**Hand-over after the visit: servo motor with inline planetary gearhead, 5:1**

The customer sells drives from a catalogue to machine builders, for feeders, indexing tables and belt axes. He wants motor and gearhead as one ready unit, 3,000 a year. It is a middle-priced product: cost matters, but so does the data sheet.

**Ratings**
- 400 V three-phase, 1.26 kW, motor speed 6000 rpm.
- At the output: 9.7 N·m continuous at 1200 rpm, 40 N·m in regular starts and stops, 64 N·m at most (the inverter limits it).
- Shaft load limits: 3200 N radial at mid-shaft, or 4400 N axial, pushing inward.
- Lost motion at the output: 5 arcmin wanted, motor held.

**Fits his machines**
- Frame: 60 mm pilot bore, 19 mm deep; 70 mm square face; M5 screws. Old frames have them on a 68 mm circle, new ones on 75.
- Output shaft: 16 k6, 28 mm long, tip 48 mm from the mounting face, DIN 6885 key 5 × 5 × 25.
- Motor and gearhead must part in the field at the usual motor face: 80 mm pilot, four M6 on a 100 mm circle, plain shaft 14 × 30.
- Existing inverter: 21 A peak, 12 V for a serial absolute encoder, one M23-size hybrid cable for everything. The cable must be able to leave in different directions.

**Room**
- At most 410 mm long, shaft tip to rear.
- Motor body within 105 mm square; 155 mm high over the cable socket.
- At most 8.5 kg, since one person fits it.

**Surroundings**
- Dust and splashes, IP64. Up to 40 °C, with no fan or forced air.
- Nobody will re-lubricate it.
- Axes are horizontal, so no holding brake.

The designer's answer:

## What the shaft asks of the motor

With 97% gear efficiency, the motor must give 9.7/(5 × 0.97) = 2 N·m continuously and 64/4.85 = 13.2 N·m at peak. The radial limit acts 34 mm ahead of the mounting face, so the output bearings, more than the gears, shape the front.

## Three choices that fix the layout

| Choice | Taken | Alternative | Why it loses |
|---|---|---|---|
| Output bearings | two 32005 tapered, back to back, ahead of the gears | two 6005 ball bearings in the same 34 mm | centres only 22 mm apart: 3200 × 53/22 = 7.7 kN at the front, above their static rating of about 6.5 kN |
| Motor to sun | hollow input shaft, clamped on the plain shaft | sun bored to fit the motor shaft | a 3 mm wall round 14 mm needs a 21 mm sun and an 85 mm ring, against 12 and 48 |
| Gear housing | steel | aluminium | 50 K warmer, a 47 mm seat opens 47 × 11e-6 × 50 = 0.026 mm and loses most of its 0.03 mm grip |

## Gears inside a 70 mm barrel

Sun 24, planets 36 and ring 96 teeth at module 0.5 give 1 + 96/24 = 5. At peak each sun mesh carries 13.2/(3 × 0.006) = 733 N. Over 15 mm that is about 1,230 N/mm² of contact pressure, which calls for carburised flanks. The ring's hollow flanks see about 610 N/mm², of about 1,000 allowed, so tempered and nitrided steel serves.

The ring is a separate piece because a broach must pass right through, and the housing narrows to 42 mm ahead of it. It is shrunk in by 0.06 mm. That gives about 11 N/mm² and, at a friction of 0.1, 75 N·m of grip, against a reaction of 64 × 4/5 = 51 N·m. At the H6 bore's upper limit, with 0.041 mm of shrink, the grip is only 51 too, so the margin is the retaining compound's and has to be proved before release.

Planets run on caged needles. Their 8 mm pins sit in both cheeks of a carrier that is one piece with the output shaft.

## Holding 3200 N on a 16 mm shaft

The bearings' load lines meet the axis about 27 mm apart. The front bearing takes 3200 × 55.6/27.2 = 6.5 kN, against a dynamic rating of about 27 kN. A nut draws both cones solid against a ground spacer, so the spacer's length sets the preload. Set by the nut's angle alone, 0.03 mm would be only 11° on a 1 mm pitch.

At the shaft's shoulder, bending is 3200 × 14/402 = 111 N/mm² and peak torsion 64,000/804 = 80 N/mm². The corner is a ground 1 mm fillet, and the keyway stops 0.8 mm before it.

## Three bearings on one line

Once clamped, the rotor and input shaft are one shaft on three bearings. A 6204 in the front shield fixes it axially, and a 6202 at the rear floats against a wave spring. The input bearing has 0.05 mm of radial float in an O-ring, so it follows the other two.

One M5 screw at 9.5 N·m pulls about 9.5/(0.2 × 0.005) = 9.5 kN. Around a 14 mm shaft at friction 0.1 this holds about 40 N·m, less what closes the slits, against 13.2.

## A motor without a fan

- **Field:** twelve slots and eight poles, 98 mm of stack, a 45 mm bore and a 0.5 mm gap. At 6000 rpm the field runs at 400 Hz, hence 0.35 mm stator sheet.
- **Winding:** 24 turns of 1.0 mm wire a tooth. The winding carries 2.7 A at 2 N·m (3.4 A/mm²) and 4.9 A at stall (6.2 A/mm²).
- **Heat:** at stall, 3 × 4.9² × 0.76 Ω hot = 55 W. Over 0.08 m² at 12 W/m²K that is a rise near 57 K. At 6000 rpm the copper makes only 17 W, but iron loss comes on top and has yet to be worked out.
- **Rotor:** four rings of eight magnets, each ring 3.75° on from the last, a quarter of the 15° cogging period. Each 7.6 g magnet pulls outward with 60 N at full speed, so a glass bandage backs the glue.

## Pieces, materials and processes

| Pieces | Material | Process | What it asks of the shape |
|---|---|---|---|
| Gear housing | 42CrMo4 | forged, turned, ground | bores open from both ends |
| Carrier shaft, input shaft, clamp collar | 42CrMo4 | turned, milled or slit; shaft seats ground | run-out grooves at the shafts' bearing shoulders |
| Ring gear | 42CrMo4 | turned, broached, nitrided | straight teeth, open ends |
| Sun, planets | 16MnCr5 | hobbed, carburised, tumbled; bores and shank ground | shank below the tooth roots |
| Bearing nut, spacer, rotor shaft | C45 | turned, ground | true faces and seats |
| Input ring, adapter | 6061-T6 | turned, drilled | seats cut together |
| Front shield, rear housing, rear cover | A380 | die-cast; first two machined | draft, ribs, even walls |
| Stator housing | 6063-T6 | extruded, bored | constant section with screw channels |
| Laminations, 280 and 196 | M270-35A, M400-50A | stamped | used as punched |
| End insulators | PPS-GF40 | moulded | cored crowns |
| Slot liners, wedges | PPSU | extruded, cut | 0.5 mm walls |
| Balancing plates | brass C360 | turned | plain discs |
| Blanking plate | 5052-H32 | laser-cut | flat |
| Cover gasket | FKM | die-cut | flat |

At 3,000 units the stator alone uses 840,000 sheets a year, which pays for a progressive die. Bearings, pins, magnets, seals, encoder, connector and screws are bought.

## One cable in

Three phase leads pass through a grommet in the rear bearing wall to a swivelling M23 socket. Earth has its own lug on the casting. The thermistor plugs into the encoder, which sends temperature and position over one serial line. A plate closes the second port.

## Assembly and service

The wound stator is shrunk into its housing along a locating pin. The rotor goes into the front shield, the stator slides over it, and four long M4 screws tie the motor together. In the gearhead, planets enter the carrier's windows from the side and pins follow from behind. The carrier enters the housing from the rear; nut and seal close the front. Then come 15 ml of oil, input ring, collar and adapter.

Four M6 screws join the halves before the clamp screw is tightened through a plugged hole in the adapter. Taking out the plug and undoing these five screws parts them again, with the encoder untouched.

## Check against the brief

| Target | Verdict |
|---|---|
| 5:1, 400 V, 6000 rpm | met: 1 + 96/24 = 5; 0.74/√3 × 628 = 268 V induced |
| 1.26 kW, 9.7 N·m continuous, 40 °C without a fan | to be tested; 2 N·m × 628 rad/s = 1.26 kW, winding temperature open |
| 40 and 64 N·m | to be tested; at 0.74 N·m/A the peak needs 18 A before saturation, of 21 A |
| 3200 N radial | static load met: √(111² + 3 × 80²) = 178 N/mm² at the shoulder, yield about 650; shaft fatigue to be tested |
| 4400 N axial | to be tested; the nut's 30 N·m clamps with about 6 kN |
| 5 arcmin | **missed**: (0.02 tooth play + 0.008 needle play)/15 mm = 6.4 arcmin |
| Frame | face and slots met, 70 and 68 to 75; 19 mm pilot in a 19 mm bore open: if that has a floor, pilot and nut must be shorter |
| Shaft | length and key met; k6 **missed** by 0.0015 mm: drawn from 15.9995, not 16.001; the mean must be 16.0065 |
| Motor face | met: 80, four M6 on 100, 14 × 30 |
| Cable, encoder | met: one M23 socket, 300° swivel, 12 V; the inverter's protocol is to be asked |
| 410 mm long | met, 367 |
| 105 mm square, 155 high | met, 92 and about 139 |
| 8.5 kg | met, 7.5 |
| IP64, oil for life | to be tested |
| No brake | met; it coasts without current |
| Middle price | not costed |

We have no machine to hone or grind hardened flanks, so with our own gears the lost motion stays, and the encoder on the motor can't see it. The tolerances of planet bore and pin also let the needle play grow to 0.017 + 0.006 = 0.023 mm, which alone is 5.3 arcmin. Before release, an outside shop must therefore grind the sun and planets, and planets and pins must be matched, so that tooth and needle play together stay within 0.021 mm, or 4.8 arcmin at the pins' 15 mm radius; the price, and whether the broached ring and the clamped sun run true enough for that without binding, have to be found out first. The model doesn't include either change yet: the flanks of its sun and planets are still unground, and its planets and pins unmatched.

Weak spots still open:
- Full radial load all the time at 1200 rpm would use up the front bearing in about 1,600 hours: (27/6.5)^(10/3) million turns. It is a limit, not a running load; the customer must name that and the life he wants.
- At 64 N·m the key presses on the hub with 8000/(20 × 2) = 200 N/mm², so pulleys need steel hubs; he has yet to confirm them.
- The loosest stator fit loses its own grip at 88 °C; beyond that the pin alone can take the peak, 13.2/0.04 = 330 N or 26 N/mm² in shear.
- Turned sideways, the socket stands 10.5 mm past the motor's side; is there room in his machines?

design.py (build123d, millimetres) builds the pieces and their assembly, and ends with product, the parts list, where each made piece names the folder of its shop programs. Its other words: bodies: what moves as one, the first standing still; joins: how the copies of a body hold; joints: a tree, each at 0 in the pose drawn; holds_by: the pair that keeps a setting, or hand, or load; couples: gears, screws, belts and cables; cables: drawn only; order: each copy with the way it comes from, and how far; show: about six seconds of the product at work; stands: false if it is held, hung or bolted down; mounted: what a wall, door or bench holds; planet: wheels on a carrier; in_place: wound, tied or threaded where it sits; yearly: how many are made in a year; spec: the ratings, loads, sizes and flows of such a product; drives: what moves each axis; fills: oil, gas, sand, potting or vacuum in a vessel, not drawn; tolerances: datums, sizes and fits that matter, by piece. Part 1 of 3:

FILE: design.py
"""Eight-pole servo motor, 400 V and 1.26 kW, with an inline 5:1 planetary gearhead of size 70."""
import math

from build123d import *

# Pieces on the axis are built with z along it, toward the rear, and y up. A contour is a list of
# (diameter, z) or (diameter, z, corner radius), front to rear; a groove is (diameter, from, to).

BASE = (Align.CENTER, Align.CENTER, Align.MIN)
TOP = (Align.CENTER, Align.CENTER, Align.MAX)
PITCH = {3: 0.5, 4: 0.7, 5: 0.8, 6: 1.0, 10: 1.5}
CLEARANCE = {3: 3.4, 4: 4.5, 5: 5.5, 6: 7.0}
EDGE, LEAD_IN = 0.3, 0.5
SLIP, PRESS, RING_SHRINK, STATOR_SHRINK = 0.03, 0.03, 0.06, 0.1  # on the diameter
BALL_FIT, ROLLER_FIT, PIN_FIT = 0.005, 0.02, 0.015  # interference of ball bearings, tapered bearings and planet pins
RELIEF_W, RELIEF = 1.5, 0.4  # wheel run-out at ground shoulders: width, and depth on the diameter
O_CORD, O_DEPTH, O_WIDTH = 1.5, 1.2, 2.0  # O-rings, squeezed by 20%

# ---- Lengths along the axis; x = 0 is the motor's flange face
FRAME = 92
AXIS_HEIGHT = FRAME / 2
HOUSING_L, RING_L, ADAPTER_L = 61.5, 6.5, 25
SHIELD_L, BODY_L, REAR_L = 13, 134, 75
X_RING = -ADAPTER_L - RING_L
X_MOUNT = X_RING - HOUSING_L
X_REAR = SHIELD_L + BODY_L

# ---- Gearing: 1 + 96 / 24 = 5
MODULE, PRESSURE_ANGLE = 0.5, 20
SUN_TEETH, PLANET_TEETH, RING_TEETH = 24, 36, 96
RATIO = 1 + RING_TEETH / SUN_TEETH
BACKLASH = 0.02
QUENCH_GROWTH = 0.0008  # sun and planets are hobbed thinner by what their case grows, so that they keep that backlash once hard
RING_CLOSING = 0.014  # the ring's gaps are broached wider by what they close when it is shrunk in
PLANETS = (90, 210, 330)
ORBIT = MODULE * (SUN_TEETH + PLANET_TEETH) / 2
GEAR_W, GEAR_MID = 15, 41.5  # from the mounting face
RING_GEAR_D, RING_GEAR_W, RING_TIP_D, RING_ROOT_D = 53, 17, MODULE * (RING_TEETH - 1.4), MODULE * (RING_TEETH + 2.5)
TEETH_FROM, TEETH_TO = GEAR_MID - RING_GEAR_W / 2, GEAR_MID + RING_GEAR_W / 2
PIN_D, PIN_L, NEEDLE_D, CAGE_W, NEEDLES = 8, 26, 1.5, 13, 12
CAGE_D, NEEDLE_PLAY = PIN_D + 2 * NEEDLE_D, 0.008  # K8x11x13 between an h5 pin and a G6 bore
TRACK_D = CAGE_D + NEEDLE_PLAY
SHIM_D, SHIM_T, PLANET_PLAY = 14, 0.5, 0.2
SHIM_SEAT_D, SHIM_SEAT = SHIM_D + 0.2, 0.3  # a recess in each face of a planet centres its washer until the pin comes

# ---- Bearings and lip seals: bore, outside, width
TAPER_BEARING, CUP_W = (25, 47, 15), 11.5  # 32005 X
INPUT_BEARING, FRONT_BEARING, REAR_BEARING = (20, 32, 7), (20, 47, 14), (15, 35, 11)
OUTPUT_SEAL, INPUT_SEAL = (35, 52, 7), (20, 30, 5)

# ---- Gear housing, z = 0 on its mounting face
FLANGE, FLANGE_T, FLANGE_CORNER_D = 70, 7, 92
SLOT_W, SLOT_CIRCLES = 5.5, (68, 75)
PILOT_D, PILOT_L = 60, 19
PILOT_GROUND = PILOT_D - 0.025  # 60 g7
NECK_D, NECK_TO, WAIST_D, WAIST_TO, SWELL_D, SWELL_FROM, BARREL_D, BARREL_FROM = 58, 12, 57, 27.5, 61, 30, 70, 43
UNDERCUT_D, UNDERCUT_TO = 56, FLANGE_T + 2.3  # M5 heads seat flat from the smallest circle on
NUT_L, CUP_SPACING, CUP_SHOULDER_D = 10, 4, 42
SEAL_FROM = -PILOT_L + 0.5
SEAL_SEAT = SEAL_FROM + OUTPUT_SEAL[2]
FRONT_CUP = -PILOT_L + NUT_L + TAPER_BEARING[2]
REAR_CUP = FRONT_CUP + CUP_SPACING
CUP_SEAT_D, CUP_WAY_D = TAPER_BEARING[1] - PRESS, TAPER_BEARING[1] + 0.6
REGISTER_D, REGISTER_L, BOLT_CIRCLE = 54, 6, 61.5
RING_SCREWS, ADAPTER_SCREWS = (0, 90, 180, 270), (45, 135, 225, 315)
HOUSING_TAP_DEPTH = 9.5
HOUSING_NOSE = [(PILOT_D - 3, -PILOT_L), (PILOT_GROUND, -PILOT_L + 1.5, 1.5), (PILOT_GROUND, 0), (FLANGE_CORNER_D - 2 * EDGE, 0), (FLANGE_CORNER_D, EDGE)]
HOUSING_NECK = [(UNDERCUT_D, FLANGE_T, 1.5), (UNDERCUT_D, UNDERCUT_TO, 1.5), (NECK_D, UNDERCUT_TO + 1), (NECK_D, NECK_TO), (WAIST_D, NECK_TO + 1, 1.5)]
HOUSING_SWELL = [(WAIST_D, WAIST_TO, 1.5), (SWELL_D, SWELL_FROM), (SWELL_D, BARREL_FROM, 1.5), (BARREL_D - 3, BARREL_FROM)]
HOUSING_WAIST = [(FLANGE_CORNER_D, FLANGE_T)] + HOUSING_NECK + HOUSING_SWELL + [(BARREL_D, BARREL_FROM + 1.5)]
HOUSING_BACK = [(BARREL_D, HOUSING_L - EDGE), (BARREL_D - 2 * EDGE, HOUSING_L)]
HOUSING_FRONT_BORE = [(OUTPUT_SEAL[1] + 0.8, -PILOT_L), (OUTPUT_SEAL[1], -PILOT_L + 1), (OUTPUT_SEAL[1], SEAL_SEAT), (TAPER_BEARING[1] + 1, SEAL_SEAT),
                      (CUP_SEAT_D, SEAL_SEAT + 1), (CUP_SEAT_D, FRONT_CUP), (CUP_SHOULDER_D, FRONT_CUP)]
HOUSING_REAR_BORE = [(CUP_SHOULDER_D, REAR_CUP), (CUP_SEAT_D, REAR_CUP), (CUP_SEAT_D, REAR_CUP + CUP_W), (CUP_WAY_D, REAR_CUP + CUP_W + 1), (CUP_WAY_D, TEETH_FROM),
                     (RING_GEAR_D, TEETH_FROM), (RING_GEAR_D, TEETH_TO), (REGISTER_D, TEETH_TO + 1), (REGISTER_D, HOUSING_L - 1.2), (REGISTER_D + 1, HOUSING_L)]
PILOT_GROOVE = (PILOT_D - 1, -RELIEF_W, 0)
CUP_GROOVES = [(TAPER_BEARING[1] + RELIEF, FRONT_CUP - RELIEF_W, FRONT_CUP), (TAPER_BEARING[1] + RELIEF, REAR_CUP, REAR_CUP + RELIEF_W)]
RING_GEAR_GROOVE = (RING_GEAR_D + RELIEF, TEETH_FROM, TEETH_FROM + RELIEF_W)

# ---- Carrier shaft, z = 0 level with the mounting face
SHAFT_D, SHAFT_L, TIP, SHAFT_COLLAR_D = 16, 28, -48, 21.5
SHAFT_GROUND = SHAFT_D + 0.005  # 16 k6
SHOULDER, SHOULDER_R = TIP + SHAFT_L, 1  # ground in one with the shaft: 1.5 against fatigue at 3200 N and 64 N m
KEY_W, KEY_L, KEYWAY_DEPTH, KEY_FROM = 5, 25, 3, TIP + 1.2  # DIN 6885 A; the keyway ends short of the fillet
KEY_MID = KEY_FROM + KEY_L / 2
CENTRE_THREAD, CENTRE_DEPTH, CENTRE_DRILLED, CENTRE_MOUTH = 5, 12.5, 17, 8  # DIN 332 centre holes
NUT_THREAD, NUT_PITCH, THREAD_FROM, THREAD_L = 24, 1, SHOULDER + 1.5, 5
NUT_PILOT_D, NUT_PILOT_FROM = TAPER_BEARING[0] - 0.01, THREAD_FROM + THREAD_L + 2 * NUT_PITCH  # centres the nut and starts the cones
JOURNAL_D, JOURNAL_FROM, JOURNAL_TO, ABUTMENT_D = TAPER_BEARING[0] + ROLLER_FIT, -PILOT_L + NUT_L + LEAD_IN, REAR_CUP + TAPER_BEARING[2], 31
CARRIER_D, CHEEK, SUN_ROOM_D = 45, 5, 18
WINDOW_W, WINDOW_L, WINDOW_R, WINDOW_FLOOR = 23, GEAR_W + 2 * (SHIM_T - SHIM_SEAT) + PLANET_PLAY, 3, 4
WINDOW_FROM, WINDOW_TO = GEAR_MID - WINDOW_L / 2, GEAR_MID + WINDOW_L / 2
CARRIER_FROM, CARRIER_TO, SUN_ROOM_FROM = JOURNAL_TO + 1, WINDOW_TO + CHEEK, WINDOW_FROM - 1
PIN_PILOT_D, PIN_BORE, PIN_MOUTH, PIN_DRILLED, PIN_GROUND = PIN_D - 0.2, PIN_D - PIN_FIT, PIN_D + 0.8, PIN_L + 0.1, PIN_L - 0.2  # the pin stops on the floor
KNOCK_OUT_D, KNOCK_OUT_CIRCLE = 3, 34.5  # vents each pin's hole and takes a punch
SHAFT_END = [(SHAFT_D - 1.6, TIP), (SHAFT_GROUND, TIP + 0.8), (SHAFT_GROUND, SHOULDER, SHOULDER_R), (SHAFT_COLLAR_D - 0.6, SHOULDER), (SHAFT_COLLAR_D, SHOULDER + EDGE)]
NUT_SEAT = [(SHAFT_COLLAR_D, THREAD_FROM), (NUT_THREAD - 1.4, THREAD_FROM), (NUT_THREAD, THREAD_FROM + 0.7), (NUT_THREAD, NUT_PILOT_FROM), (NUT_PILOT_D, NUT_PILOT_FROM + LEAD_IN)]
JOURNAL = [(NUT_PILOT_D, JOURNAL_FROM), (JOURNAL_D, JOURNAL_FROM), (JOURNAL_D, JOURNAL_TO)]
CAGE_FRONT = [(ABUTMENT_D, JOURNAL_TO), (ABUTMENT_D, CARRIER_FROM), (CARRIER_D - 1, CARRIER_FROM), (CARRIER_D, CARRIER_FROM + LEAD_IN)]
CAGE_WAIST = [(CARRIER_D, WINDOW_FROM - 0.6), (CARRIER_D - 1.6, WINDOW_FROM + 0.2, 1), (CARRIER_D - 1.6, WINDOW_TO - 0.2, 1), (CARRIER_D, WINDOW_TO + 0.6)]  # leads the planets in
CAGE_BACK = [(CARRIER_D, CARRIER_TO - LEAD_IN), (CARRIER_D - 1, CARRIER_TO)]
CARRIER_OUTSIDE = SHAFT_END + NUT_SEAT + JOURNAL + CAGE_FRONT + CAGE_WAIST + CAGE_BACK
CARRIER_BORE = [(0, SUN_ROOM_FROM), (SUN_ROOM_D, SUN_ROOM_FROM), (SUN_ROOM_D, CARRIER_TO - EDGE), (SUN_ROOM_D + 2 * EDGE, CARRIER_TO)]
CARRIER_GROOVES = [(NUT_THREAD - 1.6, THREAD_FROM + THREAD_L, NUT_PILOT_FROM), (TAPER_BEARING[0] - RELIEF, JOURNAL_TO - RELIEF_W, JOURNAL_TO)]

# ---- Bearing nut: it draws both cones solid against the spacer, whose length sets their preload, and the output seal runs on it
SPANNER_CIRCLE, SPANNER_D, SPANNER_DEPTH, SPANNER_HOLES = 29, 2.5, 4, (0, 90, 180, 270)
NUT_THREAD_L = 6.5
NUT_OUTSIDE = [(OUTPUT_SEAL[0] - 1, 0), (OUTPUT_SEAL[0], 1), (OUTPUT_SEAL[0], NUT_L - EDGE), (OUTPUT_SEAL[0] - 2 * EDGE, NUT_L)]
NUT_BORE = [(NUT_THREAD, 0), (NUT_THREAD, NUT_THREAD_L), (TAPER_BEARING[0], NUT_THREAD_L + LEAD_IN), (TAPER_BEARING[0], NUT_L - EDGE), (TAPER_BEARING[0] + 2 * EDGE, NUT_L)]
SPACER_D, SPACER_HOLE = 30, TAPER_BEARING[0] + 0.2  # ground in steps of 0.01 and picked for 0.03 of preload
SPACER_OUTSIDE = [(SPACER_D - 2 * EDGE, 0), (SPACER_D, EDGE), (SPACER_D, CUP_SPACING - EDGE), (SPACER_D - 2 * EDGE, CUP_SPACING)]
SPACER_BORE = [(SPACER_HOLE + 2 * EDGE, 0), (SPACER_HOLE, EDGE), (SPACER_HOLE, CUP_SPACING - EDGE), (SPACER_HOLE + 2 * EDGE, CUP_SPACING)]

# ---- Sun, planet and ring gear, z = 0 on their front faces
SUN_W, SUN_SHANK_D, SUN_SHANK_L = GEAR_W + 1.5, 10, 11
SUN_TIP_D, PLANET_TIP_D = MODULE * (SUN_TEETH + 2), MODULE * (PLANET_TEETH + 2)
SUN_OUTSIDE = [(SUN_TIP_D - 0.8, 0), (SUN_TIP_D, 0.4), (SUN_TIP_D, SUN_W), (SUN_SHANK_D + PRESS, SUN_W),
               (SUN_SHANK_D + PRESS, SUN_W + SUN_SHANK_L - 0.8), (SUN_SHANK_D - 0.6, SUN_W + SUN_SHANK_L)]
SUN_GROOVE = (SUN_SHANK_D - RELIEF, SUN_W, SUN_W + RELIEF_W)
PLANET_OUTSIDE = [(PLANET_TIP_D - 2 * EDGE, 0), (PLANET_TIP_D, EDGE), (PLANET_TIP_D, GEAR_W - EDGE), (PLANET_TIP_D - 2 * EDGE, GEAR_W)]
PLANET_MOUTH = [(SHIM_SEAT_D + 0.4, 0), (SHIM_SEAT_D, 0.2), (SHIM_SEAT_D, SHIM_SEAT), (TRACK_D + 2 * EDGE, SHIM_SEAT), (TRACK_D, SHIM_SEAT + EDGE)]
PLANET_BORE = PLANET_MOUTH + [(d, GEAR_W - z) for d, z in PLANET_MOUTH[::-1]]
RING_GEAR_OUTSIDE = [(RING_GEAR_D - 0.6, 0), (RING_GEAR_D + RING_SHRINK, 0.8), (RING_GEAR_D + RING_SHRINK, RING_GEAR_W - EDGE), (RING_GEAR_D - 2 * EDGE, RING_GEAR_W)]
RING_GEAR_BORE = [(RING_TIP_D, 0), (RING_TIP_D, RING_GEAR_W - LEAD_IN), (RING_TIP_D + 1, RING_GEAR_W)]
X_SUN = X_MOUNT + GEAR_MID - GEAR_W / 2 - 0.5

# ---- Input ring, z = 0 on the gear housing
HUB_D, HUB_L, INPUT_SEAT = 46, 3, 4
RING_COUNTERBORE = (6, 3.3)
INPUT_CLIP, INPUT_CLIP_W = (33.7, 1.2), 3.3  # inverted circlip JV 32 in the groove of DIN 472: groove diameter, ring thickness, greatest width
FLOAT_D = INPUT_BEARING[1] + 0.1  # the input bearing floats in an O-ring, so that it follows the motor's two bearings
RING_OUTSIDE = [(REGISTER_D - 1, -REGISTER_L), (REGISTER_D - 0.04, -REGISTER_L + LEAD_IN), (REGISTER_D - 0.04, 0), (BARREL_D - 2 * EDGE, 0), (BARREL_D, EDGE), (BARREL_D, RING_L - EDGE),
                (BARREL_D - 2 * EDGE, RING_L), (HUB_D - SLIP, RING_L), (HUB_D - SLIP, RING_L + HUB_L - LEAD_IN), (HUB_D - 1, RING_L + HUB_L)]
RING_BORE = [(FLOAT_D + 1, -REGISTER_L), (FLOAT_D, -REGISTER_L + LEAD_IN), (FLOAT_D, INPUT_SEAT), (INPUT_SEAL[1], INPUT_SEAT),
             (INPUT_SEAL[1], RING_L + HUB_L - 0.7), (INPUT_SEAL[1] + 0.6, RING_L + HUB_L)]
RING_O_GROOVE = (REGISTER_D - 2 * O_DEPTH, -(REGISTER_L + O_WIDTH) / 2, -(REGISTER_L - O_WIDTH) / 2)
FLOAT_GROOVE = (INPUT_BEARING[1] + 2 * O_DEPTH, INPUT_SEAT - (INPUT_BEARING[2] + O_WIDTH) / 2, INPUT_SEAT - (INPUT_BEARING[2] - O_WIDTH) / 2)
RING_CLIP_GROOVE = (INPUT_CLIP[0], INPUT_SEAT - INPUT_BEARING[2] - INPUT_CLIP[1] - 0.1, INPUT_SEAT - INPUT_BEARING[2])

# ---- Motor interface: pilot 80, four M6 on a circle of 100, plain shaft 14 x 30
# The pilot is j6 and the shaft k6 in their mates' H7 and F7; here the clearance comes off pilot and shaft
MOTOR_PILOT_D, MOTOR_PILOT_L, MOTOR_CIRCLE, MOTOR_SCREWS = 80, 3, 100, (45, 135, 225, 315)
MOTOR_SHAFT_D, MOTOR_SHAFT_L = 14, 30

# ---- Adapter, z = 0 on the motor's face
ADAPTER, ADAPTER_CORNER_D, ADAPTER_CONE, ADAPTER_BLEND = 90, 115, 4, 20
LIP_D, LIP_T = 121, 2  # the corners flare to cover the motor's flange
PLUG_Z, PLUG_Y, PLUG_THREAD, PLUG_L, PLUG_MOUTH = -16, 10.5, 10, 8, 11
PLUG_DRILLED, PLUG_TAP_DEPTH = 33, PLUG_L + 2.5
RECESS_L, ADAPTER_COUNTERBORE, ADAPTER_WEB, MOTOR_TAP_DEPTH = MOTOR_PILOT_L + 1, 8, 6, 14
ADAPTER_OUTSIDE = [(ADAPTER - 1, -ADAPTER_L, ADAPTER_BLEND), (ADAPTER_CORNER_D, -ADAPTER_L + ADAPTER_CONE, 1), (ADAPTER_CORNER_D, -LIP_T, 1.5), (LIP_D - 1, -LIP_T),
                   (LIP_D, -LIP_T + LEAD_IN), (LIP_D, -EDGE), (LIP_D - 2 * EDGE, 0)]
ADAPTER_BORE = [(HUB_D + 1.2, -ADAPTER_L), (HUB_D, -ADAPTER_L + 0.6), (HUB_D, -RECESS_L - LEAD_IN), (HUB_D + 1, -RECESS_L), (MOTOR_PILOT_D, -RECESS_L),
                (MOTOR_PILOT_D, -0.6), (MOTOR_PILOT_D + 1.2, 0)]

# ---- Clamp collar and slotted input shaft, z = 0 on their front faces
COLLAR_D, COLLAR_W, CLAMP_D, COLLAR_SLIT = 40, 11, 17, 1.5
CLAMP_SCREW_Y, CLAMP_SEAT, CLAMP_COUNTERBORE = 12.5, 5.5, 9
BALANCE_FLAT, BALANCE_ANGLE = 17, 292  # a flat balances the slit and the screw's holes
COLLAR_PIN, COLLAR_PIN_FROM, COLLAR_PIN_HOLE = (2, 10), 7.3, 2.4  # a spring pin through the flat keeps the slack collar in place, slit over slit
X_COLLAR, X_INPUT = PLUG_Z - COLLAR_W / 2, X_SUN + SUN_W
COLLAR_OUTSIDE = [(COLLAR_D - 1, 0), (COLLAR_D, LEAD_IN), (COLLAR_D, COLLAR_W - LEAD_IN), (COLLAR_D - 1, COLLAR_W)]
COLLAR_BORE = [(CLAMP_D + 1, 0), (CLAMP_D, LEAD_IN), (CLAMP_D, COLLAR_W - LEAD_IN), (CLAMP_D + 1, COLLAR_W)]
NOSE_D, INPUT_SHOULDER_D, INPUT_SLIT = 17, 22, 1
INPUT_JOURNAL_D, INPUT_BEARING_BORE = INPUT_BEARING[0] + 0.007, INPUT_BEARING[0] - 0.005  # the middles of k5 and of the bearing's own band
INPUT_SHOULDER = X_RING + INPUT_SEAT - INPUT_BEARING[2] - X_INPUT
CLAMP_FROM = X_COLLAR - X_INPUT
INPUT_L, SUN_SEAT_L, SLIT_FROM = CLAMP_FROM + COLLAR_W + 1, SUN_SHANK_L + 1, CLAMP_FROM + 0.5
INPUT_OUTSIDE = [(NOSE_D - 1, 0), (NOSE_D, LEAD_IN), (NOSE_D, INPUT_SHOULDER - 1.5, 0.8), (INPUT_SHOULDER_D, INPUT_SHOULDER - 1.5), (INPUT_SHOULDER_D, INPUT_SHOULDER),
                 (INPUT_JOURNAL_D, INPUT_SHOULDER), (INPUT_JOURNAL_D, CLAMP_FROM - 0.8), (INPUT_BEARING[0] - 0.6, CLAMP_FROM), (CLAMP_D - 0.02, CLAMP_FROM),
                 (CLAMP_D - 0.02, INPUT_L - EDGE), (CLAMP_D - 2 * EDGE, INPUT_L)]
INPUT_BORE = [(SUN_SHANK_D + 2 * EDGE, 0), (SUN_SHANK_D, EDGE), (SUN_SHANK_D, SUN_SEAT_L), (MOTOR_SHAFT_D, SUN_SEAT_L), (MOTOR_SHAFT_D, INPUT_L - 0.4), (MOTOR_SHAFT_D + 0.8, INPUT_L)]
INPUT_GROOVE = (INPUT_BEARING[0] - RELIEF, INPUT_SHOULDER, INPUT_SHOULDER + RELIEF_W)

# ---- Stator: 12 teeth with 24 turns each, four coils in series to a phase, in star
STACK_L, X_STACK, STATOR_SHEET, ROTOR_SHEET = 98, 32, 0.35, 0.5  # thin sheet keeps the stator cool at 400 Hz
STATOR_COUNT, ROTOR_COUNT = round(STACK_L / STATOR_SHEET), round(STACK_L / ROTOR_SHEET)
STATOR_D, STATOR_BORE, SLOTS = 80, 45, 12
TOOTH_W, SHOE_BACK, YOKE_FACE, SLOT_MOUTH, SLOT_R = 6, 23.8, 35.3, 3, 0.5
PEG_CIRCLE, PEG_HOLE, PEG_L, PEGS = 73, 2.5, 3, (30, 210)
WELD_NOTCH_R, WELD_NOTCHES = 1.2, (0, 60, 120, 180, 240, 300)
LOCK_PIN, LOCK_FROM, LOCK_NOTCH = (4, 6), 38.6, (4.1, 38.5)  # a pin from below, near the mouth, clocks the stack as it slides into the hot housing
LOCK_Z = X_STACK + STACK_L - SHIELD_L - 6
LINER_T, LINER_R, LINER_PROUD = 0.5, 0.3, 2.7  # wall and inside radius of the liner's and the wedge's profile
LIP_TO, WEDGE_FROM = 5.1, 3.8  # from the tooth's middle: the liner's lips reach past the shoes, and the wedge laps them
WEB_TO, WEDGE_PROUD = 35.8, 7  # the wedge's web parts the two phases of a slot, up to the liner and out between the end turns
INSULATOR_D, INSULATOR_T, CROWN_R = 76.4, 3, 2  # the wire turns over a crown on each tooth
INSULATOR_H, GUARD_H, GUARD_T, GUARD_W = 11.2, 8, 1.2, 8.6  # the rear wall ends just ahead of the rear housing's spigot, which is the stack's back stop
CROWN_POCKET, CROWN_WALL = (8.5, 2.6), 1.7
COIL_FROM, COIL_TO, COIL_GAP = SHOE_BACK + 2 * LINER_T + 0.05, YOKE_FACE - LINER_T - 0.15, 1.2  # twice the gap is the winding needle's lane
PAD_T = COIL_FROM - SHOE_BACK + GUARD_T / 2
SLEEVE, SLEEVE_TAIL, BEAD = (3.2, 3, 11), 8, (1.8, 4)  # the thermistor's sleeve: width, height, length; its bead: diameter, length

# ---- Rotor: 4 rings of 8 loaf magnets under a glass bandage, 0.5 from the stator
POLES, MAGNET_RINGS, CORE_FLATS, CORE_BORE = 8, 4, 36, 22
MAGNET_W, MAGNET_L, MAGNET_D, BANDAGE_D, PIP_H = 12.5, 24, 43.4, 44, 0.8
PACK_L, PACK_COUNT = STACK_L / MAGNET_RINGS, ROTOR_COUNT // MAGNET_RINGS  # the sheets under one ring, 0.5 longer than its magnets
SKEW_STEP = 360 / math.lcm(SLOTS, POLES) / MAGNET_RINGS  # the rings stand a quarter of a cogging period apart, so that their cogging cancels
SKEWS = [((MAGNET_RINGS - 1) / 2 - ring) * SKEW_STEP for ring in range(MAGNET_RINGS)]
VOID_CIRCLE, VOID_D = 29, 3  # a hole under each pole; each pack goes on the two stacking mandrels by the next pair, which gives it its skew
VOIDS = [360 * k / POLES - SKEWS[k % MAGNET_RINGS] for k in range(POLES)]
PLATE_D, PLATE_T, PLATE_HOLE = 42, 3, CORE_BORE - 0.02  # brass grows more than the shaft
FRONT_SEAT, ROTOR_COLLAR_D, ROTOR_NECK_D = 2, 26, 19
REAR_SEAT, WAVE_ROOM, REAR_HUB_TO = 3, 2, 19  # from the rear housing's face
ROTOR_L = X_REAR + REAR_HUB_TO + 1
CORE_FROM, CORE_TO, FRONT_JOURNAL_TO = X_STACK - PLATE_T, X_STACK + STACK_L + PLATE_T + 1, FRONT_SEAT + FRONT_BEARING[2]
CONE_D, CONE_L, CONE_TAPER, ENCODER_TAP_DEPTH = 9.25, 16, 0.1, 28  # the encoder's 1:10 taper
ROTOR_OUTSIDE = [(MOTOR_SHAFT_D - 1, -MOTOR_SHAFT_L), (MOTOR_SHAFT_D - 0.01, -MOTOR_SHAFT_L + LEAD_IN), (MOTOR_SHAFT_D - 0.01, 0), (FRONT_BEARING[0] - 0.6, 0),
                 (FRONT_BEARING[0] + BALL_FIT, 0.8), (FRONT_BEARING[0] + BALL_FIT, FRONT_JOURNAL_TO), (ROTOR_COLLAR_D - 2 * EDGE, FRONT_JOURNAL_TO), (ROTOR_COLLAR_D, FRONT_JOURNAL_TO + EDGE),
                 (ROTOR_COLLAR_D, CORE_FROM), (CORE_BORE + PRESS, CORE_FROM), (CORE_BORE + PRESS, CORE_TO - 1), (CORE_BORE - 0.8, CORE_TO), (ROTOR_NECK_D, CORE_TO),
                 (ROTOR_NECK_D, X_REAR + REAR_SEAT), (REAR_BEARING[0] + BALL_FIT, X_REAR + REAR_SEAT), (REAR_BEARING[0] + BALL_FIT, ROTOR_L - 0.8), (REAR_BEARING[0] - 0.6, ROTOR_L)]
ROTOR_CONE = [(0, ROTOR_L - CONE_L), (CONE_D - CONE_TAPER * CONE_L, ROTOR_L - CONE_L), (CONE_D, ROTOR_L)]
ROTOR_GROOVES = [(MOTOR_SHAFT_D - RELIEF, -RELIEF_W, 0), (FRONT_BEARING[0] - RELIEF, FRONT_JOURNAL_TO - RELIEF_W, FRONT_JOURNAL_TO),
                 (CORE_BORE - RELIEF, CORE_FROM, CORE_FROM + RELIEF_W), (REAR_BEARING[0] - RELIEF, X_REAR + REAR_SEAT, X_REAR + REAR_SEAT + RELIEF_W)]
PLATE_OUTSIDE = [(PLATE_D - 2 * EDGE, 0), (PLATE_D, EDGE), (PLATE_D, PLATE_T - EDGE), (PLATE_D - 2 * EDGE, PLATE_T)]
PLATE_BORE = [(CORE_BORE + 2 * EDGE, 0), (PLATE_HOLE, EDGE), (PLATE_HOLE, PLATE_T - EDGE), (CORE_BORE + 2 * EDGE, PLATE_T)]

# ---- Stator housing, z = 0 on the front shield
RECESS_AT, RECESS_R, RECESS_BEVEL = 28.5, 8, 2
TIE_AT, TIE_L, TIE_CHANNEL, TIE_COUNTERBORE = (39.5, 22.5), 150, 5, (7.5, 8.5)  # four M4 tie screws
TIES = [(sx * TIE_AT[0], sy * TIE_AT[1]) for sx in (1, -1) for sy in (1, -1)]
CHANNELS = TIES + [(y, x) for x, y in TIES]
EXTRUDED_BORE, FRONT_REGISTER_D, SPIGOT_L, SPIGOT_BORE = 78, 79, 5, 73
BODY_BORE = [(FRONT_REGISTER_D + 0.8, 0), (FRONT_REGISTER_D, 1), (FRONT_REGISTER_D, X_STACK - SHIELD_L), (STATOR_D, X_STACK - SHIELD_L), (STATOR_D, BODY_L - 1), (STATOR_D + 0.8, BODY_L)]

# ---- Front shield, z = 0 on the flange face
STOCK, DRAFT_OUT, DRAFT_IN = 0.5, 1.5, 2.5  # on the die castings
SHIELD_CORNER_R = 10
SHIELD_HUB_D, SHIELD_HUB_TO, SHIELD_FLOOR, SHIELD_RIBS, RIB_T, RIB_TO = 54, 20, 1.5, 8, 3, 12
POCKET_TO, POCKET_RIM, POCKET_DRAFT, MOUNT_BOSS, MOUNT_RECESS = 8.5, 2.4, 3, 12, 9.4  # cored from the flange face
FRONT_CLIP, SHOULDER_BORE = (49.5, 1.75), 41  # DIN 472 47
SLEEVE_HOLE = 26  # a sleeve backs the inner ring while the rotor is pressed in
SHIELD_FRONT = [(MOTOR_PILOT_D - 1, -MOTOR_PILOT_L), (MOTOR_PILOT_D - 0.02, -MOTOR_PILOT_L + LEAD_IN), (MOTOR_PILOT_D - 0.02, 0)]
SHIELD_BACK = [(FRONT_REGISTER_D - SLIP, SHIELD_L), (FRONT_REGISTER_D - SLIP, SHIELD_L + SPIGOT_L - LEAD_IN), (FRONT_REGISTER_D - 1, SHIELD_L + SPIGOT_L)]
SHIELD_BORE = [(SHOULDER_BORE - 2, FRONT_SEAT), (FRONT_BEARING[1], FRONT_SEAT), (FRONT_BEARING[1], SHIELD_HUB_TO - LEAD_IN), (FRONT_BEARING[1] + 1, SHIELD_HUB_TO)]
SHIELD_O_GROOVE = (FRONT_REGISTER_D - 2 * O_DEPTH, SHIELD_L + (SPIGOT_L - O_WIDTH) / 2, SHIELD_L + (SPIGOT_L + O_WIDTH) / 2)
SHIELD_CLIP_GROOVE = (FRONT_CLIP[0], FRONT_JOURNAL_TO, FRONT_JOURNAL_TO + FRONT_CLIP[1] + 0.1)

# ---- Rear housing, z = 0 on the stator housing
REAR_CORNER_D = 108
REAR_WALL, REAR_DRAFT, WALL_FROM, WALL_TO, REAR_HUB_D, SHAFT_HOLE = 3, 0.5, 2, 5, 42, 21
COVER_CIRCLE, COVER_SCREWS, COVER_BOSS, COVER_TAP_DEPTH = 97, (45, 135, 225, 315), 5.6, 8
TIE_BOSS, TIE_BOSS_TO, TIE_TAP_DEPTH = 7.5, 18, 13
ENCODER_CIRCLE, ENCODER_SCREWS, ENCODER_SEAT, EARTH_AT, EARTH_SEAT = 66, (0, 180), 22, (18, 27), 17
BOSS_D, BOSS_THREAD_L, BOSS_CLEAR, SPOT_FACE_D = {3: 6, 4: 8}, 8, {3: 4, 4: 5}, 12  # tapped through from the front
LEAD_WINDOW_R, LEAD_WINDOW_W, LEAD_WINDOW = 29, 9, (88, 152)
GROMMET_T, GROMMET_LAP, LUG_T, TOOTHED_WASHER = 0.6, 1, 0.8, (4.3, 8, 0.5)
PORT_Z, PORT_X, PORT_D, PORT_SEAL_D, PORT_PITCH = 21, 14.5, 17, 22, 19.8  # two ports for M23 flanges
PORT_TAP_DEPTH, PORT_RIB_W, PORT_RIB_H, PORT_DEPTH = 6, 6, 9.2, 11  # the flanges' threads end blind in four ribs
PORT_FLANGE, PORT_FLANGE_R = 26, 2.5
PORT_SCREWS = [(sx * PORT_PITCH / 2, sy * PORT_PITCH / 2) for sx in (1, -1) for sy in (1, -1)]
REAR_FRONT = [(STATOR_D - 1, -SPIGOT_L), (STATOR_D - SLIP, -SPIGOT_L + LEAD_IN), (STATOR_D - SLIP, 0), (REAR_CORNER_D - 2 * EDGE, 0), (REAR_CORNER_D, EDGE)]
SPRING_SEAT = REAR_SEAT + REAR_BEARING[2] + WAVE_ROOM
REAR_BORE = [(REAR_BEARING[1] + 1, WALL_FROM), (REAR_BEARING[1], WALL_FROM + LEAD_IN), (REAR_BEARING[1], SPRING_SEAT), (SHAFT_HOLE, SPRING_SEAT), (SHAFT_HOLE, REAR_HUB_TO + 1)]
REAR_O_GROOVE = (STATOR_D - 2 * O_DEPTH, -(SPIGOT_L + O_WIDTH) / 2, -(SPIGOT_L - O_WIDTH) / 2)

# ---- Covers
GASKET_T, GASKET_FITTED, GASKET_EYE = 1, 0.8, 9
COVER_T, COVER_BEVEL = 3.5, 2
COVER_LIP, COVER_LIP_L, COVER_LIP_H, COUNTERSINK_D = 2.5, 44, 6, 6.9
BLANK_T = 5
X_COVER = X_REAR + REAR_L + GASKET_FITTED

# ---- Encoder, z = 0 on its two bosses
ENCODER_D, ENCODER_L, ENCODER_HUB_D, ENCODER_SCREW_SEAT, COUPLING_T = 56, 36, 14, 22, 0.5
ENCODER_BODY_TO, DISC_D, DISC_AT, BOARD_AT, BOARD_D = 24, 42, 20, 24, 52
SOCKET_AT, SOCKET, SENSOR_SOCKET_AT, SENSOR_SOCKET = (-7.5, 15), (10, 6, 6), (-18.5, 9.5), (4, 4, 6)
X_ENCODER = X_REAR + ENCODER_SEAT

# ---- Hybrid socket, z = 0 on the rear housing, mouth toward -x
SWIVEL, FLANGE_LUG, FLANGE_TOP, ELBOW_NECK_D, ELBOW_AXIS = 19, 3.5, 14, 25, 27.5
ELBOW_D, ELBOW_FRONT, ELBOW_BACK, ELBOW_BOSS_D, MOUTH, MOUTH_D = 28, -24, 12.5, 24, -42, 24.4
INSERT_D, INSERT_FLOOR, INSERT_BACK, SHROUD = 22.4, -31, -18, 4
POWER_R, POWER_PINS, SIGNAL_R, EARTH_SPOT = 7.6, (-72, -25, 25, 72), 6.2, (0, -0.8)
POWER_PIN_L, EARTH_PIN_L = 19, 23  # the bare earth pin makes first and breaks last

# ---- Labels, left blank
LABEL_T, MOTOR_LABEL, MOTOR_LABEL_X = 0.15, (102, 27.5), 79.5
GEAR_LABEL_X, GEAR_LABEL_W, GEAR_LABEL_ARC = -39.7, 16, (137, 228)


def polar(r, angle):
    return r * math.cos(math.radians(angle)), r * math.sin(math.radians(angle))


def circle_of(d, angles):
    return [polar(d / 2, a) for a in angles]


def turned_by(point, angle):
    c, s = polar(1, angle)
    return point[0] * c - point[1] * s, point[0] * s + point[1] * c


def slope(angle):
    return math.tan(math.radians(angle))


def outline(points, plane=Plane.XY):
    """A sketch through (x, y) or (x, y, corner radius)."""
    with BuildSketch(plane) as sketch:
        with BuildLine():
            Polyline(*[p[:2] for p in points], close=True)
        make_face()
        for x, y, radius in [p for p in points if len(p) == 3]:
            fillet(sketch.vertices().sort_by_distance((x, y, 0))[0], radius)
    return sketch.sketch


def section(outside, bore=None):
    """The half section between two contours, or between one and the axis."""
    bore = bore or [(0, z) for d, z, *_ in (outside[0], outside[-1]) if d]
    return outline([(d / 2, *rest) for d, *rest in outside + bore[::-1]], Plane.XZ)


def band(d1, d2, start, end):
    return section([(d1, start), (d1, end)], [(d2, start), (d2, end)])


def outer_groove(groove):
    return band(groove[0] + 6, *groove)


def inner_groove(groove):
    return band(groove[0] - 6, *groove)


def drilled(d, depth, thread=None, thread_depth=0, mouth=None):
    """A blind hole from z = 0 down, with its 140 degree point, its thread and its countersink."""
    contour = [(0, -depth - d / 2 * slope(20)), (d, -depth)]
    if thread:
        contour += [(d, -thread_depth), (thread, -thread_depth)]
    top = contour[-1][0]
    contour += [(top, (top - mouth) / 2), (mouth, 0)] if mouth else [(top, 0)]
    with BuildPart() as hole:
        revolve(section(contour), Axis.Z)
    return hole.part


def tap_drill_depth(thread, depth):
    return depth + 3 * PITCH[thread]


def tapped(thread, depth):
    return drilled(thread - PITCH[thread], tap_drill_depth(thread, depth), thread, depth)


def centre_hole():
    return drilled(CENTRE_THREAD - PITCH[CENTRE_THREAD], CENTRE_DRILLED, CENTRE_THREAD, CENTRE_DEPTH, CENTRE_MOUTH)


def facing_front(z):
    return Plane((0, 0, z), x_dir=(1, 0, 0), z_dir=(0, 0, -1))


def tooth_flanks(teeth, root_d, tip_d, thinning=0.0, phase=0.0):
    """Foot, middle and head of each involute flank, anticlockwise; the first tooth stands at phase."""
    base_r = MODULE * teeth / 2 * math.cos(math.radians(PRESSURE_ANGLE))
    involute = lambda a: math.tan(a) - a
    half = lambda r: math.degrees((math.pi / 2 - thinning / MODULE) / teeth + involute(math.radians(PRESSURE_ANGLE)) - involute(math.acos(min(base_r / r, 1))))
    radii = (root_d / 2, MODULE * teeth / 2, tip_d / 2)
    return [[polar(r, phase + 360 * k / teeth + side * half(r)) for r in radii[::-side]] for k in range(teeth) for side in (-1, 1)]


def toothed(flanks, root_d=None):
    """With root_d, each gap is rounded down to it, as a hob leaves it."""
    with BuildSketch() as wheel:
        with BuildLine():
            for k, (flank, following) in enumerate(zip(flanks, flanks[1:] + flanks[:1])):
                ThreePointArc(*flank)
                if root_d and k % 2:
                    ThreePointArc(flank[-1], (Vector(flank[-1]) + Vector(following[0])).normalized() * root_d / 2, following[0])
                else:
                    Line(flank[-1], following[0])
        make_face()
    return wheel.sketch


def hobbed(teeth, thinning=0.0):
    return toothed(tooth_flanks(teeth, MODULE * (teeth - 1.9), MODULE * (teeth + 2.2), thinning), MODULE * (teeth - 2.5))


def quench_allowance(teeth):
    """By how much a tooth thickens at the pitch circle when its wheel grows."""
    return round(QUENCH_GROWTH * MODULE * (teeth * slope(PRESSURE_ANGLE) + math.pi / 2), 3)


RING_FLANKS = tooth_flanks(RING_TEETH, RING_TIP_D - 0.2, RING_ROOT_D, -RING_CLOSING, 180 / RING_TEETH)


# ================================================================ gearhead
def make_gear_housing():
    with BuildPart() as housing:
        revolve(section(HOUSING_NOSE + HOUSING_WAIST + HOUSING_BACK, HOUSING_FRONT_BORE + HOUSING_REAR_BORE), Axis.Z)
        revolve(outer_groove(PILOT_GROOVE), Axis.Z, mode=Mode.SUBTRACT)
        for groove in CUP_GROOVES + [RING_GEAR_GROOVE]:
            revolve(inner_groove(groove), Axis.Z, mode=Mode.SUBTRACT)
        with BuildSketch():
            Circle(FLANGE_CORNER_D)
            Rectangle(FLANGE, FLANGE, mode=Mode.SUBTRACT)
            with PolarLocations(sum(SLOT_CIRCLES) / 4, 4, 45):
                SlotCenterToCenter((SLOT_CIRCLES[1] - SLOT_CIRCLES[0]) / 2, SLOT_W)
        extrude(amount=FLANGE_T, mode=Mode.SUBTRACT)
        for thread, angles in ((3, RING_SCREWS), (4, ADAPTER_SCREWS)):
            with Locations(*[(x, y, HOUSING_L) for x, y in circle_of(BOLT_CIRCLE, angles)]):
                add(tapped(thread, HOUSING_TAP_DEPTH), mode=Mode.SUBTRACT)
    return housing.part


def make_carrier_shaft():
    with BuildPart() as carrier:
        revolve(section(CARRIER_OUTSIDE, [(0, TIP)] + CARRIER_BORE), Axis.Z)
        for groove in CARRIER_GROOVES:
            revolve(outer_groove(groove), Axis.Z, mode=Mode.SUBTRACT)
        with Locations(facing_front(TIP)):
            add(centre_hole(), mode=Mode.SUBTRACT)
        with BuildSketch(Plane((0, SHAFT_D / 2 - KEYWAY_DEPTH, KEY_MID), x_dir=(0, 0, 1), z_dir=(0, 1, 0))):
            SlotOverall(KEY_L, KEY_W)
        extrude(amount=KEY_W, mode=Mode.SUBTRACT)
        for angle in PLANETS:
            with BuildSketch(Plane((*polar(WINDOW_FLOOR, angle), GEAR_MID), x_dir=(0, 0, 1), z_dir=(*polar(1, angle), 0))):
                RectangleRounded(WINDOW_L, WINDOW_W, WINDOW_R)
            extrude(amount=CARRIER_D / 2, mode=Mode.SUBTRACT)
        with Locations(*[(x, y, CARRIER_TO) for x, y in circle_of(2 * ORBIT, PLANETS)]):
            Cylinder(PIN_PILOT_D / 2, PIN_DRILLED, align=TOP, mode=Mode.SUBTRACT)
            Cylinder(PIN_BORE / 2, PIN_GROUND, align=TOP, mode=Mode.SUBTRACT)
            Cone(0, PIN_MOUTH / 2, PIN_MOUTH / 2, align=TOP, mode=Mode.SUBTRACT)
        with Locations(*[(x, y, CARRIER_FROM) for x, y in circle_of(KNOCK_OUT_CIRCLE, PLANETS)]):
            Cylinder(KNOCK_OUT_D / 2, CHEEK, align=BASE, mode=Mode.SUBTRACT)
    return carrier.part


def make_bearing_nut():
    with BuildPart() as nut:
        revolve(section(NUT_OUTSIDE, NUT_BORE), Axis.Z)
        with Locations(facing_front(0)), Locations(*circle_of(SPANNER_CIRCLE, SPANNER_HOLES)):
            add(drilled(SPANNER_D, SPANNER_DEPTH), mode=Mode.SUBTRACT)
    return nut.part


def make_preload_spacer():
    with BuildPart() as spacer:
        revolve(section(SPACER_OUTSIDE, SPACER_BORE), Axis.Z)
    return spacer.part


def make_planet():
    with BuildPart() as planet:
        extrude(hobbed(PLANET_TEETH, BACKLASH), GEAR_W, dir=(0, 0, 1))
        revolve(section(PLANET_OUTSIDE, PLANET_BORE), Axis.Z, mode=Mode.INTERSECT)
    return planet.part


def make_ring_gear():
    with BuildPart() as ring:
        revolve(section(RING_GEAR_OUTSIDE, RING_GEAR_BORE), Axis.Z)
        extrude(toothed(RING_FLANKS), RING_GEAR_W, dir=(0, 0, 1), mode=Mode.SUBTRACT)
    return ring.part


def make_sun():
    with BuildPart() as sun:
        extrude(hobbed(SUN_TEETH), SUN_W + SUN_SHANK_L, dir=(0, 0, 1))
        revolve(section(SUN_OUTSIDE), Axis.Z, mode=Mode.INTERSECT)
        revolve(outer_groove(SUN_GROOVE), Axis.Z, mode=Mode.SUBTRACT)
    return sun.part


def collar_pin_plane(r, z):
    return Plane((*polar(r, BALANCE_ANGLE), z), x_dir=(0, 0, 1), z_dir=(*polar(1, BALANCE_ANGLE), 0))


def make_input_shaft():
    with BuildPart() as shaft:
        revolve(section(INPUT_OUTSIDE, INPUT_BORE), Axis.Z)
        revolve(outer_groove(INPUT_GROOVE), Axis.Z, mode=Mode.SUBTRACT)
        with Locations((0, 0, SLIT_FROM)):
            Box(INPUT_SLIT, 2 * CLAMP_D, INPUT_L, align=BASE, mode=Mode.SUBTRACT)
        with Locations(collar_pin_plane(0, CLAMP_FROM + COLLAR_W / 2)):
            Cylinder(COLLAR_PIN_HOLE / 2, CLAMP_D, align=BASE, mode=Mode.SUBTRACT)
    return shaft.part


def make_clamp_collar():
    with BuildPart() as collar:
        revolve(section(COLLAR_OUTSIDE, COLLAR_BORE), Axis.Z)
        with Locations(Plane((0, CLAMP_SCREW_Y, COLLAR_W / 2), z_dir=(-1, 0, 0))):
            Cylinder(5 / 2, COLLAR_D, align=TOP, mode=Mode.SUBTRACT)
            Cylinder(CLEARANCE[5] / 2, COLLAR_D, align=BASE, mode=Mode.SUBTRACT)
            with Locations((0, 0, CLAMP_SEAT)):
                Cylinder(CLAMP_COUNTERBORE / 2, COLLAR_D, align=BASE, mode=Mode.SUBTRACT)
        Box(COLLAR_SLIT, COLLAR_D, COLLAR_W, align=(Align.CENTER, Align.MIN, Align.MIN), mode=Mode.SUBTRACT)
        with PolarLocations(BALANCE_FLAT, 1, BALANCE_ANGLE):
            Box(COLLAR_D, COLLAR_D, COLLAR_W, align=(Align.MIN, Align.CENTER, Align.MIN), mode=Mode.SUBTRACT)
        with Locations(collar_pin_plane(0, COLLAR_W / 2)):
            Cylinder(COLLAR_PIN[0] / 2, COLLAR_D, align=BASE, mode=Mode.SUBTRACT)
    return collar.part


def make_input_ring():
    with BuildPart() as ring:
        revolve(section(RING_OUTSIDE, RING_BORE), Axis.Z)
        revolve(outer_groove(RING_O_GROOVE), Axis.Z, mode=Mode.SUBTRACT)
        for groove in (RING_CLIP_GROOVE, FLOAT_GROOVE):
            revolve(inner_groove(groove), Axis.Z, mode=Mode.SUBTRACT)
        with Locations((0, 0, RING_L)):
            with Locations(*circle_of(BOLT_CIRCLE, RING_SCREWS)):
                CounterBoreHole(CLEARANCE[3] / 2, RING_COUNTERBORE[0] / 2, RING_COUNTERBORE[1])
            with Locations(*circle_of(BOLT_CIRCLE, ADAPTER_SCREWS)):
                Hole(CLEARANCE[4] / 2)
    return ring.part


def make_adapter():
    with BuildPart() as adapter:
        Box(ADAPTER, ADAPTER, ADAPTER_L, align=TOP)
        revolve(section(ADAPTER_OUTSIDE, ADAPTER_BORE), Axis.Z, mode=Mode.INTERSECT)
        with Locations(*circle_of(BOLT_CIRCLE, ADAPTER_SCREWS)):
            CounterBoreHole(CLEARANCE[4] / 2, ADAPTER_COUNTERBORE / 2, ADAPTER_L - ADAPTER_WEB)
        with Locations(*circle_of(MOTOR_CIRCLE, MOTOR_SCREWS)):
            add(tapped(6, MOTOR_TAP_DEPTH), mode=Mode.SUBTRACT)
        with Locations(Plane((-ADAPTER / 2, PLUG_Y, PLUG_Z), z_dir=(-1, 0, 0))):  # the key's way to the clamp screw
            add(drilled(PLUG_THREAD - PITCH[PLUG_THREAD], PLUG_DRILLED, PLUG_THREAD, PLUG_TAP_DEPTH, PLUG_MOUTH), mode=Mode.SUBTRACT)
    return adapter.part

# ================================================================ motor
def shield_pockets(z):
    """Four pockets between pilot, rim and bosses keep the flange's walls thin."""
    inset = (z + STOCK) * slope(POCKET_DRAFT)
    with BuildSketch(Plane.XY.offset(z)) as pockets:
        Rectangle(FRAME - 2 * (POCKET_RIM + inset), FRAME - 2 * (POCKET_RIM + inset))
        Circle(MOTOR_PILOT_D / 2 + 0.8 + inset, mode=Mode.SUBTRACT)
        with Locations(*TIES):
            Circle(TIE_COUNTERBORE[0] / 2 + 1.5 + inset, mode=Mode.SUBTRACT)
        with PolarLocations(MOTOR_CIRCLE / 2, 4, MOTOR_SCREWS[0]):
            Circle(MOUNT_BOSS / 2 + inset, mode=Mode.SUBTRACT)
        with GridLocations(FRAME + MOTOR_CIRCLE / math.sqrt(2) - 2 * inset, FRAME + MOTOR_CIRCLE / math.sqrt(2) - 2 * inset, 2, 2):
            Rectangle(FRAME, FRAME, mode=Mode.SUBTRACT)
        fillet(pockets.vertices(), 1.1 - inset)
    return sorted(pockets.sketch.faces(), key=lambda face: round(math.degrees(math.atan2(face.center().Y, face.center().X)) + 20) % 360)


def cored_hole(wide, narrow, floor, end):
    with BuildPart() as pin:
        revolve(section([(wide, -STOCK), (wide - 2 * floor * slope(POCKET_DRAFT), floor, 0.6), (narrow, floor), (narrow - 2 * (end - floor) * slope(POCKET_DRAFT), end)]), Axis.Z)
    return pin.part


def shield_casting():
    parting, front, spigot_to = SHIELD_L + STOCK, -MOTOR_PILOT_L - STOCK, SHIELD_L + SPIGOT_L + STOCK
    lean = lambda height: 2 * height * slope(DRAFT_IN)
    with BuildPart() as casting:
        with BuildSketch(Plane.XY.offset(parting)):
            RectangleRounded(FRAME, FRAME, SHIELD_CORNER_R)
        extrude(amount=-parting - STOCK, taper=DRAFT_OUT)
        pilot, spigot = MOTOR_PILOT_D + 2 * STOCK, FRONT_REGISTER_D + 2 * STOCK
        revolve(section([(pilot, front), (pilot + lean(MOTOR_PILOT_L), -STOCK), (spigot + lean(SPIGOT_L), parting), (spigot, spigot_to),
                         (SHIELD_HUB_D + 2, spigot_to), (SHIELD_HUB_D + 2, SHIELD_HUB_TO), (0, SHIELD_HUB_TO)]), Axis.Z)
        revolve(section([(SPIGOT_BORE - lean(SHIELD_HUB_TO), SHIELD_FLOOR, 2), (SPIGOT_BORE, SHIELD_HUB_TO + 1)],
                        [(SHIELD_HUB_D + lean(SHIELD_HUB_TO), SHIELD_FLOOR, 2), (SHIELD_HUB_D, SHIELD_HUB_TO + 1)]), Axis.Z, mode=Mode.SUBTRACT)
        with BuildSketch(Plane.XY.offset(RIB_TO)):
            with PolarLocations((SPIGOT_BORE + SHIELD_HUB_D) / 4, SHIELD_RIBS):
                Rectangle((SPIGOT_BORE - SHIELD_HUB_D) / 2 + 1, RIB_T)
        extrude(amount=SHIELD_FLOOR - RIB_TO - 1, taper=-DRAFT_IN)
        seat = FRONT_BEARING[1] - 2 * STOCK
        revolve(section([(SLEEVE_HOLE, front), (SLEEVE_HOLE + 0.6, FRONT_SEAT - 1), (SHOULDER_BORE - 1, FRONT_SEAT - 1, 0.8), (SHOULDER_BORE + 0.5, FRONT_SEAT + STOCK),
                         (seat - 1, FRONT_SEAT + STOCK, 1), (seat + 0.4, SHIELD_HUB_TO)]), Axis.Z, mode=Mode.SUBTRACT)
        for mouth, floor in zip(shield_pockets(-STOCK), shield_pockets(POCKET_TO)):
            loft([mouth, floor], ruled=True, mode=Mode.SUBTRACT)
        for spots, wide, narrow, floor in ((circle_of(MOTOR_CIRCLE, MOTOR_SCREWS), MOUNT_RECESS, CLEARANCE[6], POCKET_TO),
                                           (TIES, TIE_COUNTERBORE[0] - STOCK, CLEARANCE[4], TIE_COUNTERBORE[1] - STOCK)):
            with Locations(*spots):
                add(cored_hole(wide, narrow - STOCK, floor, parting), mode=Mode.SUBTRACT)
    return casting.part


def make_front_shield():
    beyond, front, spigot_to = 2 * FRAME, -MOTOR_PILOT_L, SHIELD_L + SPIGOT_L
    with BuildPart() as shield:
        add(shield_casting())
        revolve(section([(0, front)] + SHIELD_FRONT + [(beyond, 0), (beyond, SHIELD_L)] + SHIELD_BACK
                        + [(SPIGOT_BORE - 4, spigot_to), (SPIGOT_BORE - 4, SHIELD_HUB_TO + 1)]), Axis.Z, mode=Mode.INTERSECT)
        revolve(section(SHIELD_BORE), Axis.Z, mode=Mode.SUBTRACT)
        revolve(outer_groove(SHIELD_O_GROOVE), Axis.Z, mode=Mode.SUBTRACT)
        revolve(inner_groove(SHIELD_CLIP_GROOVE), Axis.Z, mode=Mode.SUBTRACT)
        with Locations(facing_front(0)):
            with Locations(*circle_of(MOTOR_CIRCLE, MOTOR_SCREWS)):
                Hole(CLEARANCE[6] / 2)
            with Locations(*TIES):
                CounterBoreHole(CLEARANCE[4] / 2, TIE_COUNTERBORE[0] / 2, TIE_COUNTERBORE[1])
    return shield.part


def body_profile():
    """A square whose corners are recessed for the mounting screws."""
    side, land = FRAME / 2, RECESS_AT - RECESS_BEVEL
    corner = [(side, land, 0.8), (side - RECESS_BEVEL, RECESS_AT, 0.8), (RECESS_AT, RECESS_AT, RECESS_R), (RECESS_AT, side - RECESS_BEVEL, 0.8), (land, side, 0.8)]
    return [(*turned_by(p, 90 * k), p[2]) for k in range(4) for p in corner]


def make_stator_housing():
    with BuildPart() as body:
        extrude(outline(body_profile()), BODY_L, dir=(0, 0, 1))
        with Locations(*CHANNELS):
            Hole(TIE_CHANNEL / 2)
        revolve(section(BODY_BORE), Axis.Z, mode=Mode.SUBTRACT)
        with Locations(Plane((0, -FRAME / 2, LOCK_Z), z_dir=(0, -1, 0))):
            Hole(LOCK_PIN[0] / 2, FRAME / 2)
    return body.part


def rear_outline(z, grow=0.0):
    """A square with turned corners."""
    with BuildSketch(Plane.XY.offset(z)) as sketch:
        Rectangle(FRAME + 2 * grow, FRAME + 2 * grow)
        Circle(REAR_CORNER_D / 2 + grow, mode=Mode.INTERSECT)
    return sketch.sketch


def rear_room(z, grow=0.0, boss=COVER_BOSS):
    """The room inside the rear housing, between the bosses of the cover screws."""
    with BuildSketch(Plane.XY.offset(z)) as sketch:
        add(rear_outline(0, grow - REAR_WALL))
        with Locations(*circle_of(COVER_CIRCLE, COVER_SCREWS)):
            Circle(boss / 2 - grow, mode=Mode.SUBTRACT)
        fillet([v for v in sketch.vertices() if math.hypot(v.X, v.Y) > REAR_CORNER_D / 2 - REAR_WALL + grow - 0.01], 1.6 + grow)
    return sketch.sketch


def lead_window(z, grow):
    with BuildSketch(Plane.XY.offset(z)) as sketch:
        with BuildLine(mode=Mode.PRIVATE):
            arc = CenterArc((0, 0), LEAD_WINDOW_R, LEAD_WINDOW[0], LEAD_WINDOW[1] - LEAD_WINDOW[0])
        SlotArc(arc, LEAD_WINDOW_W + 2 * grow)
    return sketch.sketch


def cored_leads():
    """Pins from the front keep the bosses thin."""
    with BuildPart() as pins:
        for spots, d, start, end in ((TIES, 3.2, -STOCK, 9), (circle_of(ENCODER_CIRCLE, ENCODER_SCREWS), 3.6, WALL_FROM, 13), ([EARTH_AT], 4.5, WALL_FROM, 9),
                                     ([EARTH_AT], 3, 9, 14)):
            with Locations(*[(x, y, start) for x, y in spots]):
                Cone(d / 2, d / 2 - (end - start) * slope(DRAFT_IN), end - start, align=BASE)
    return pins.part
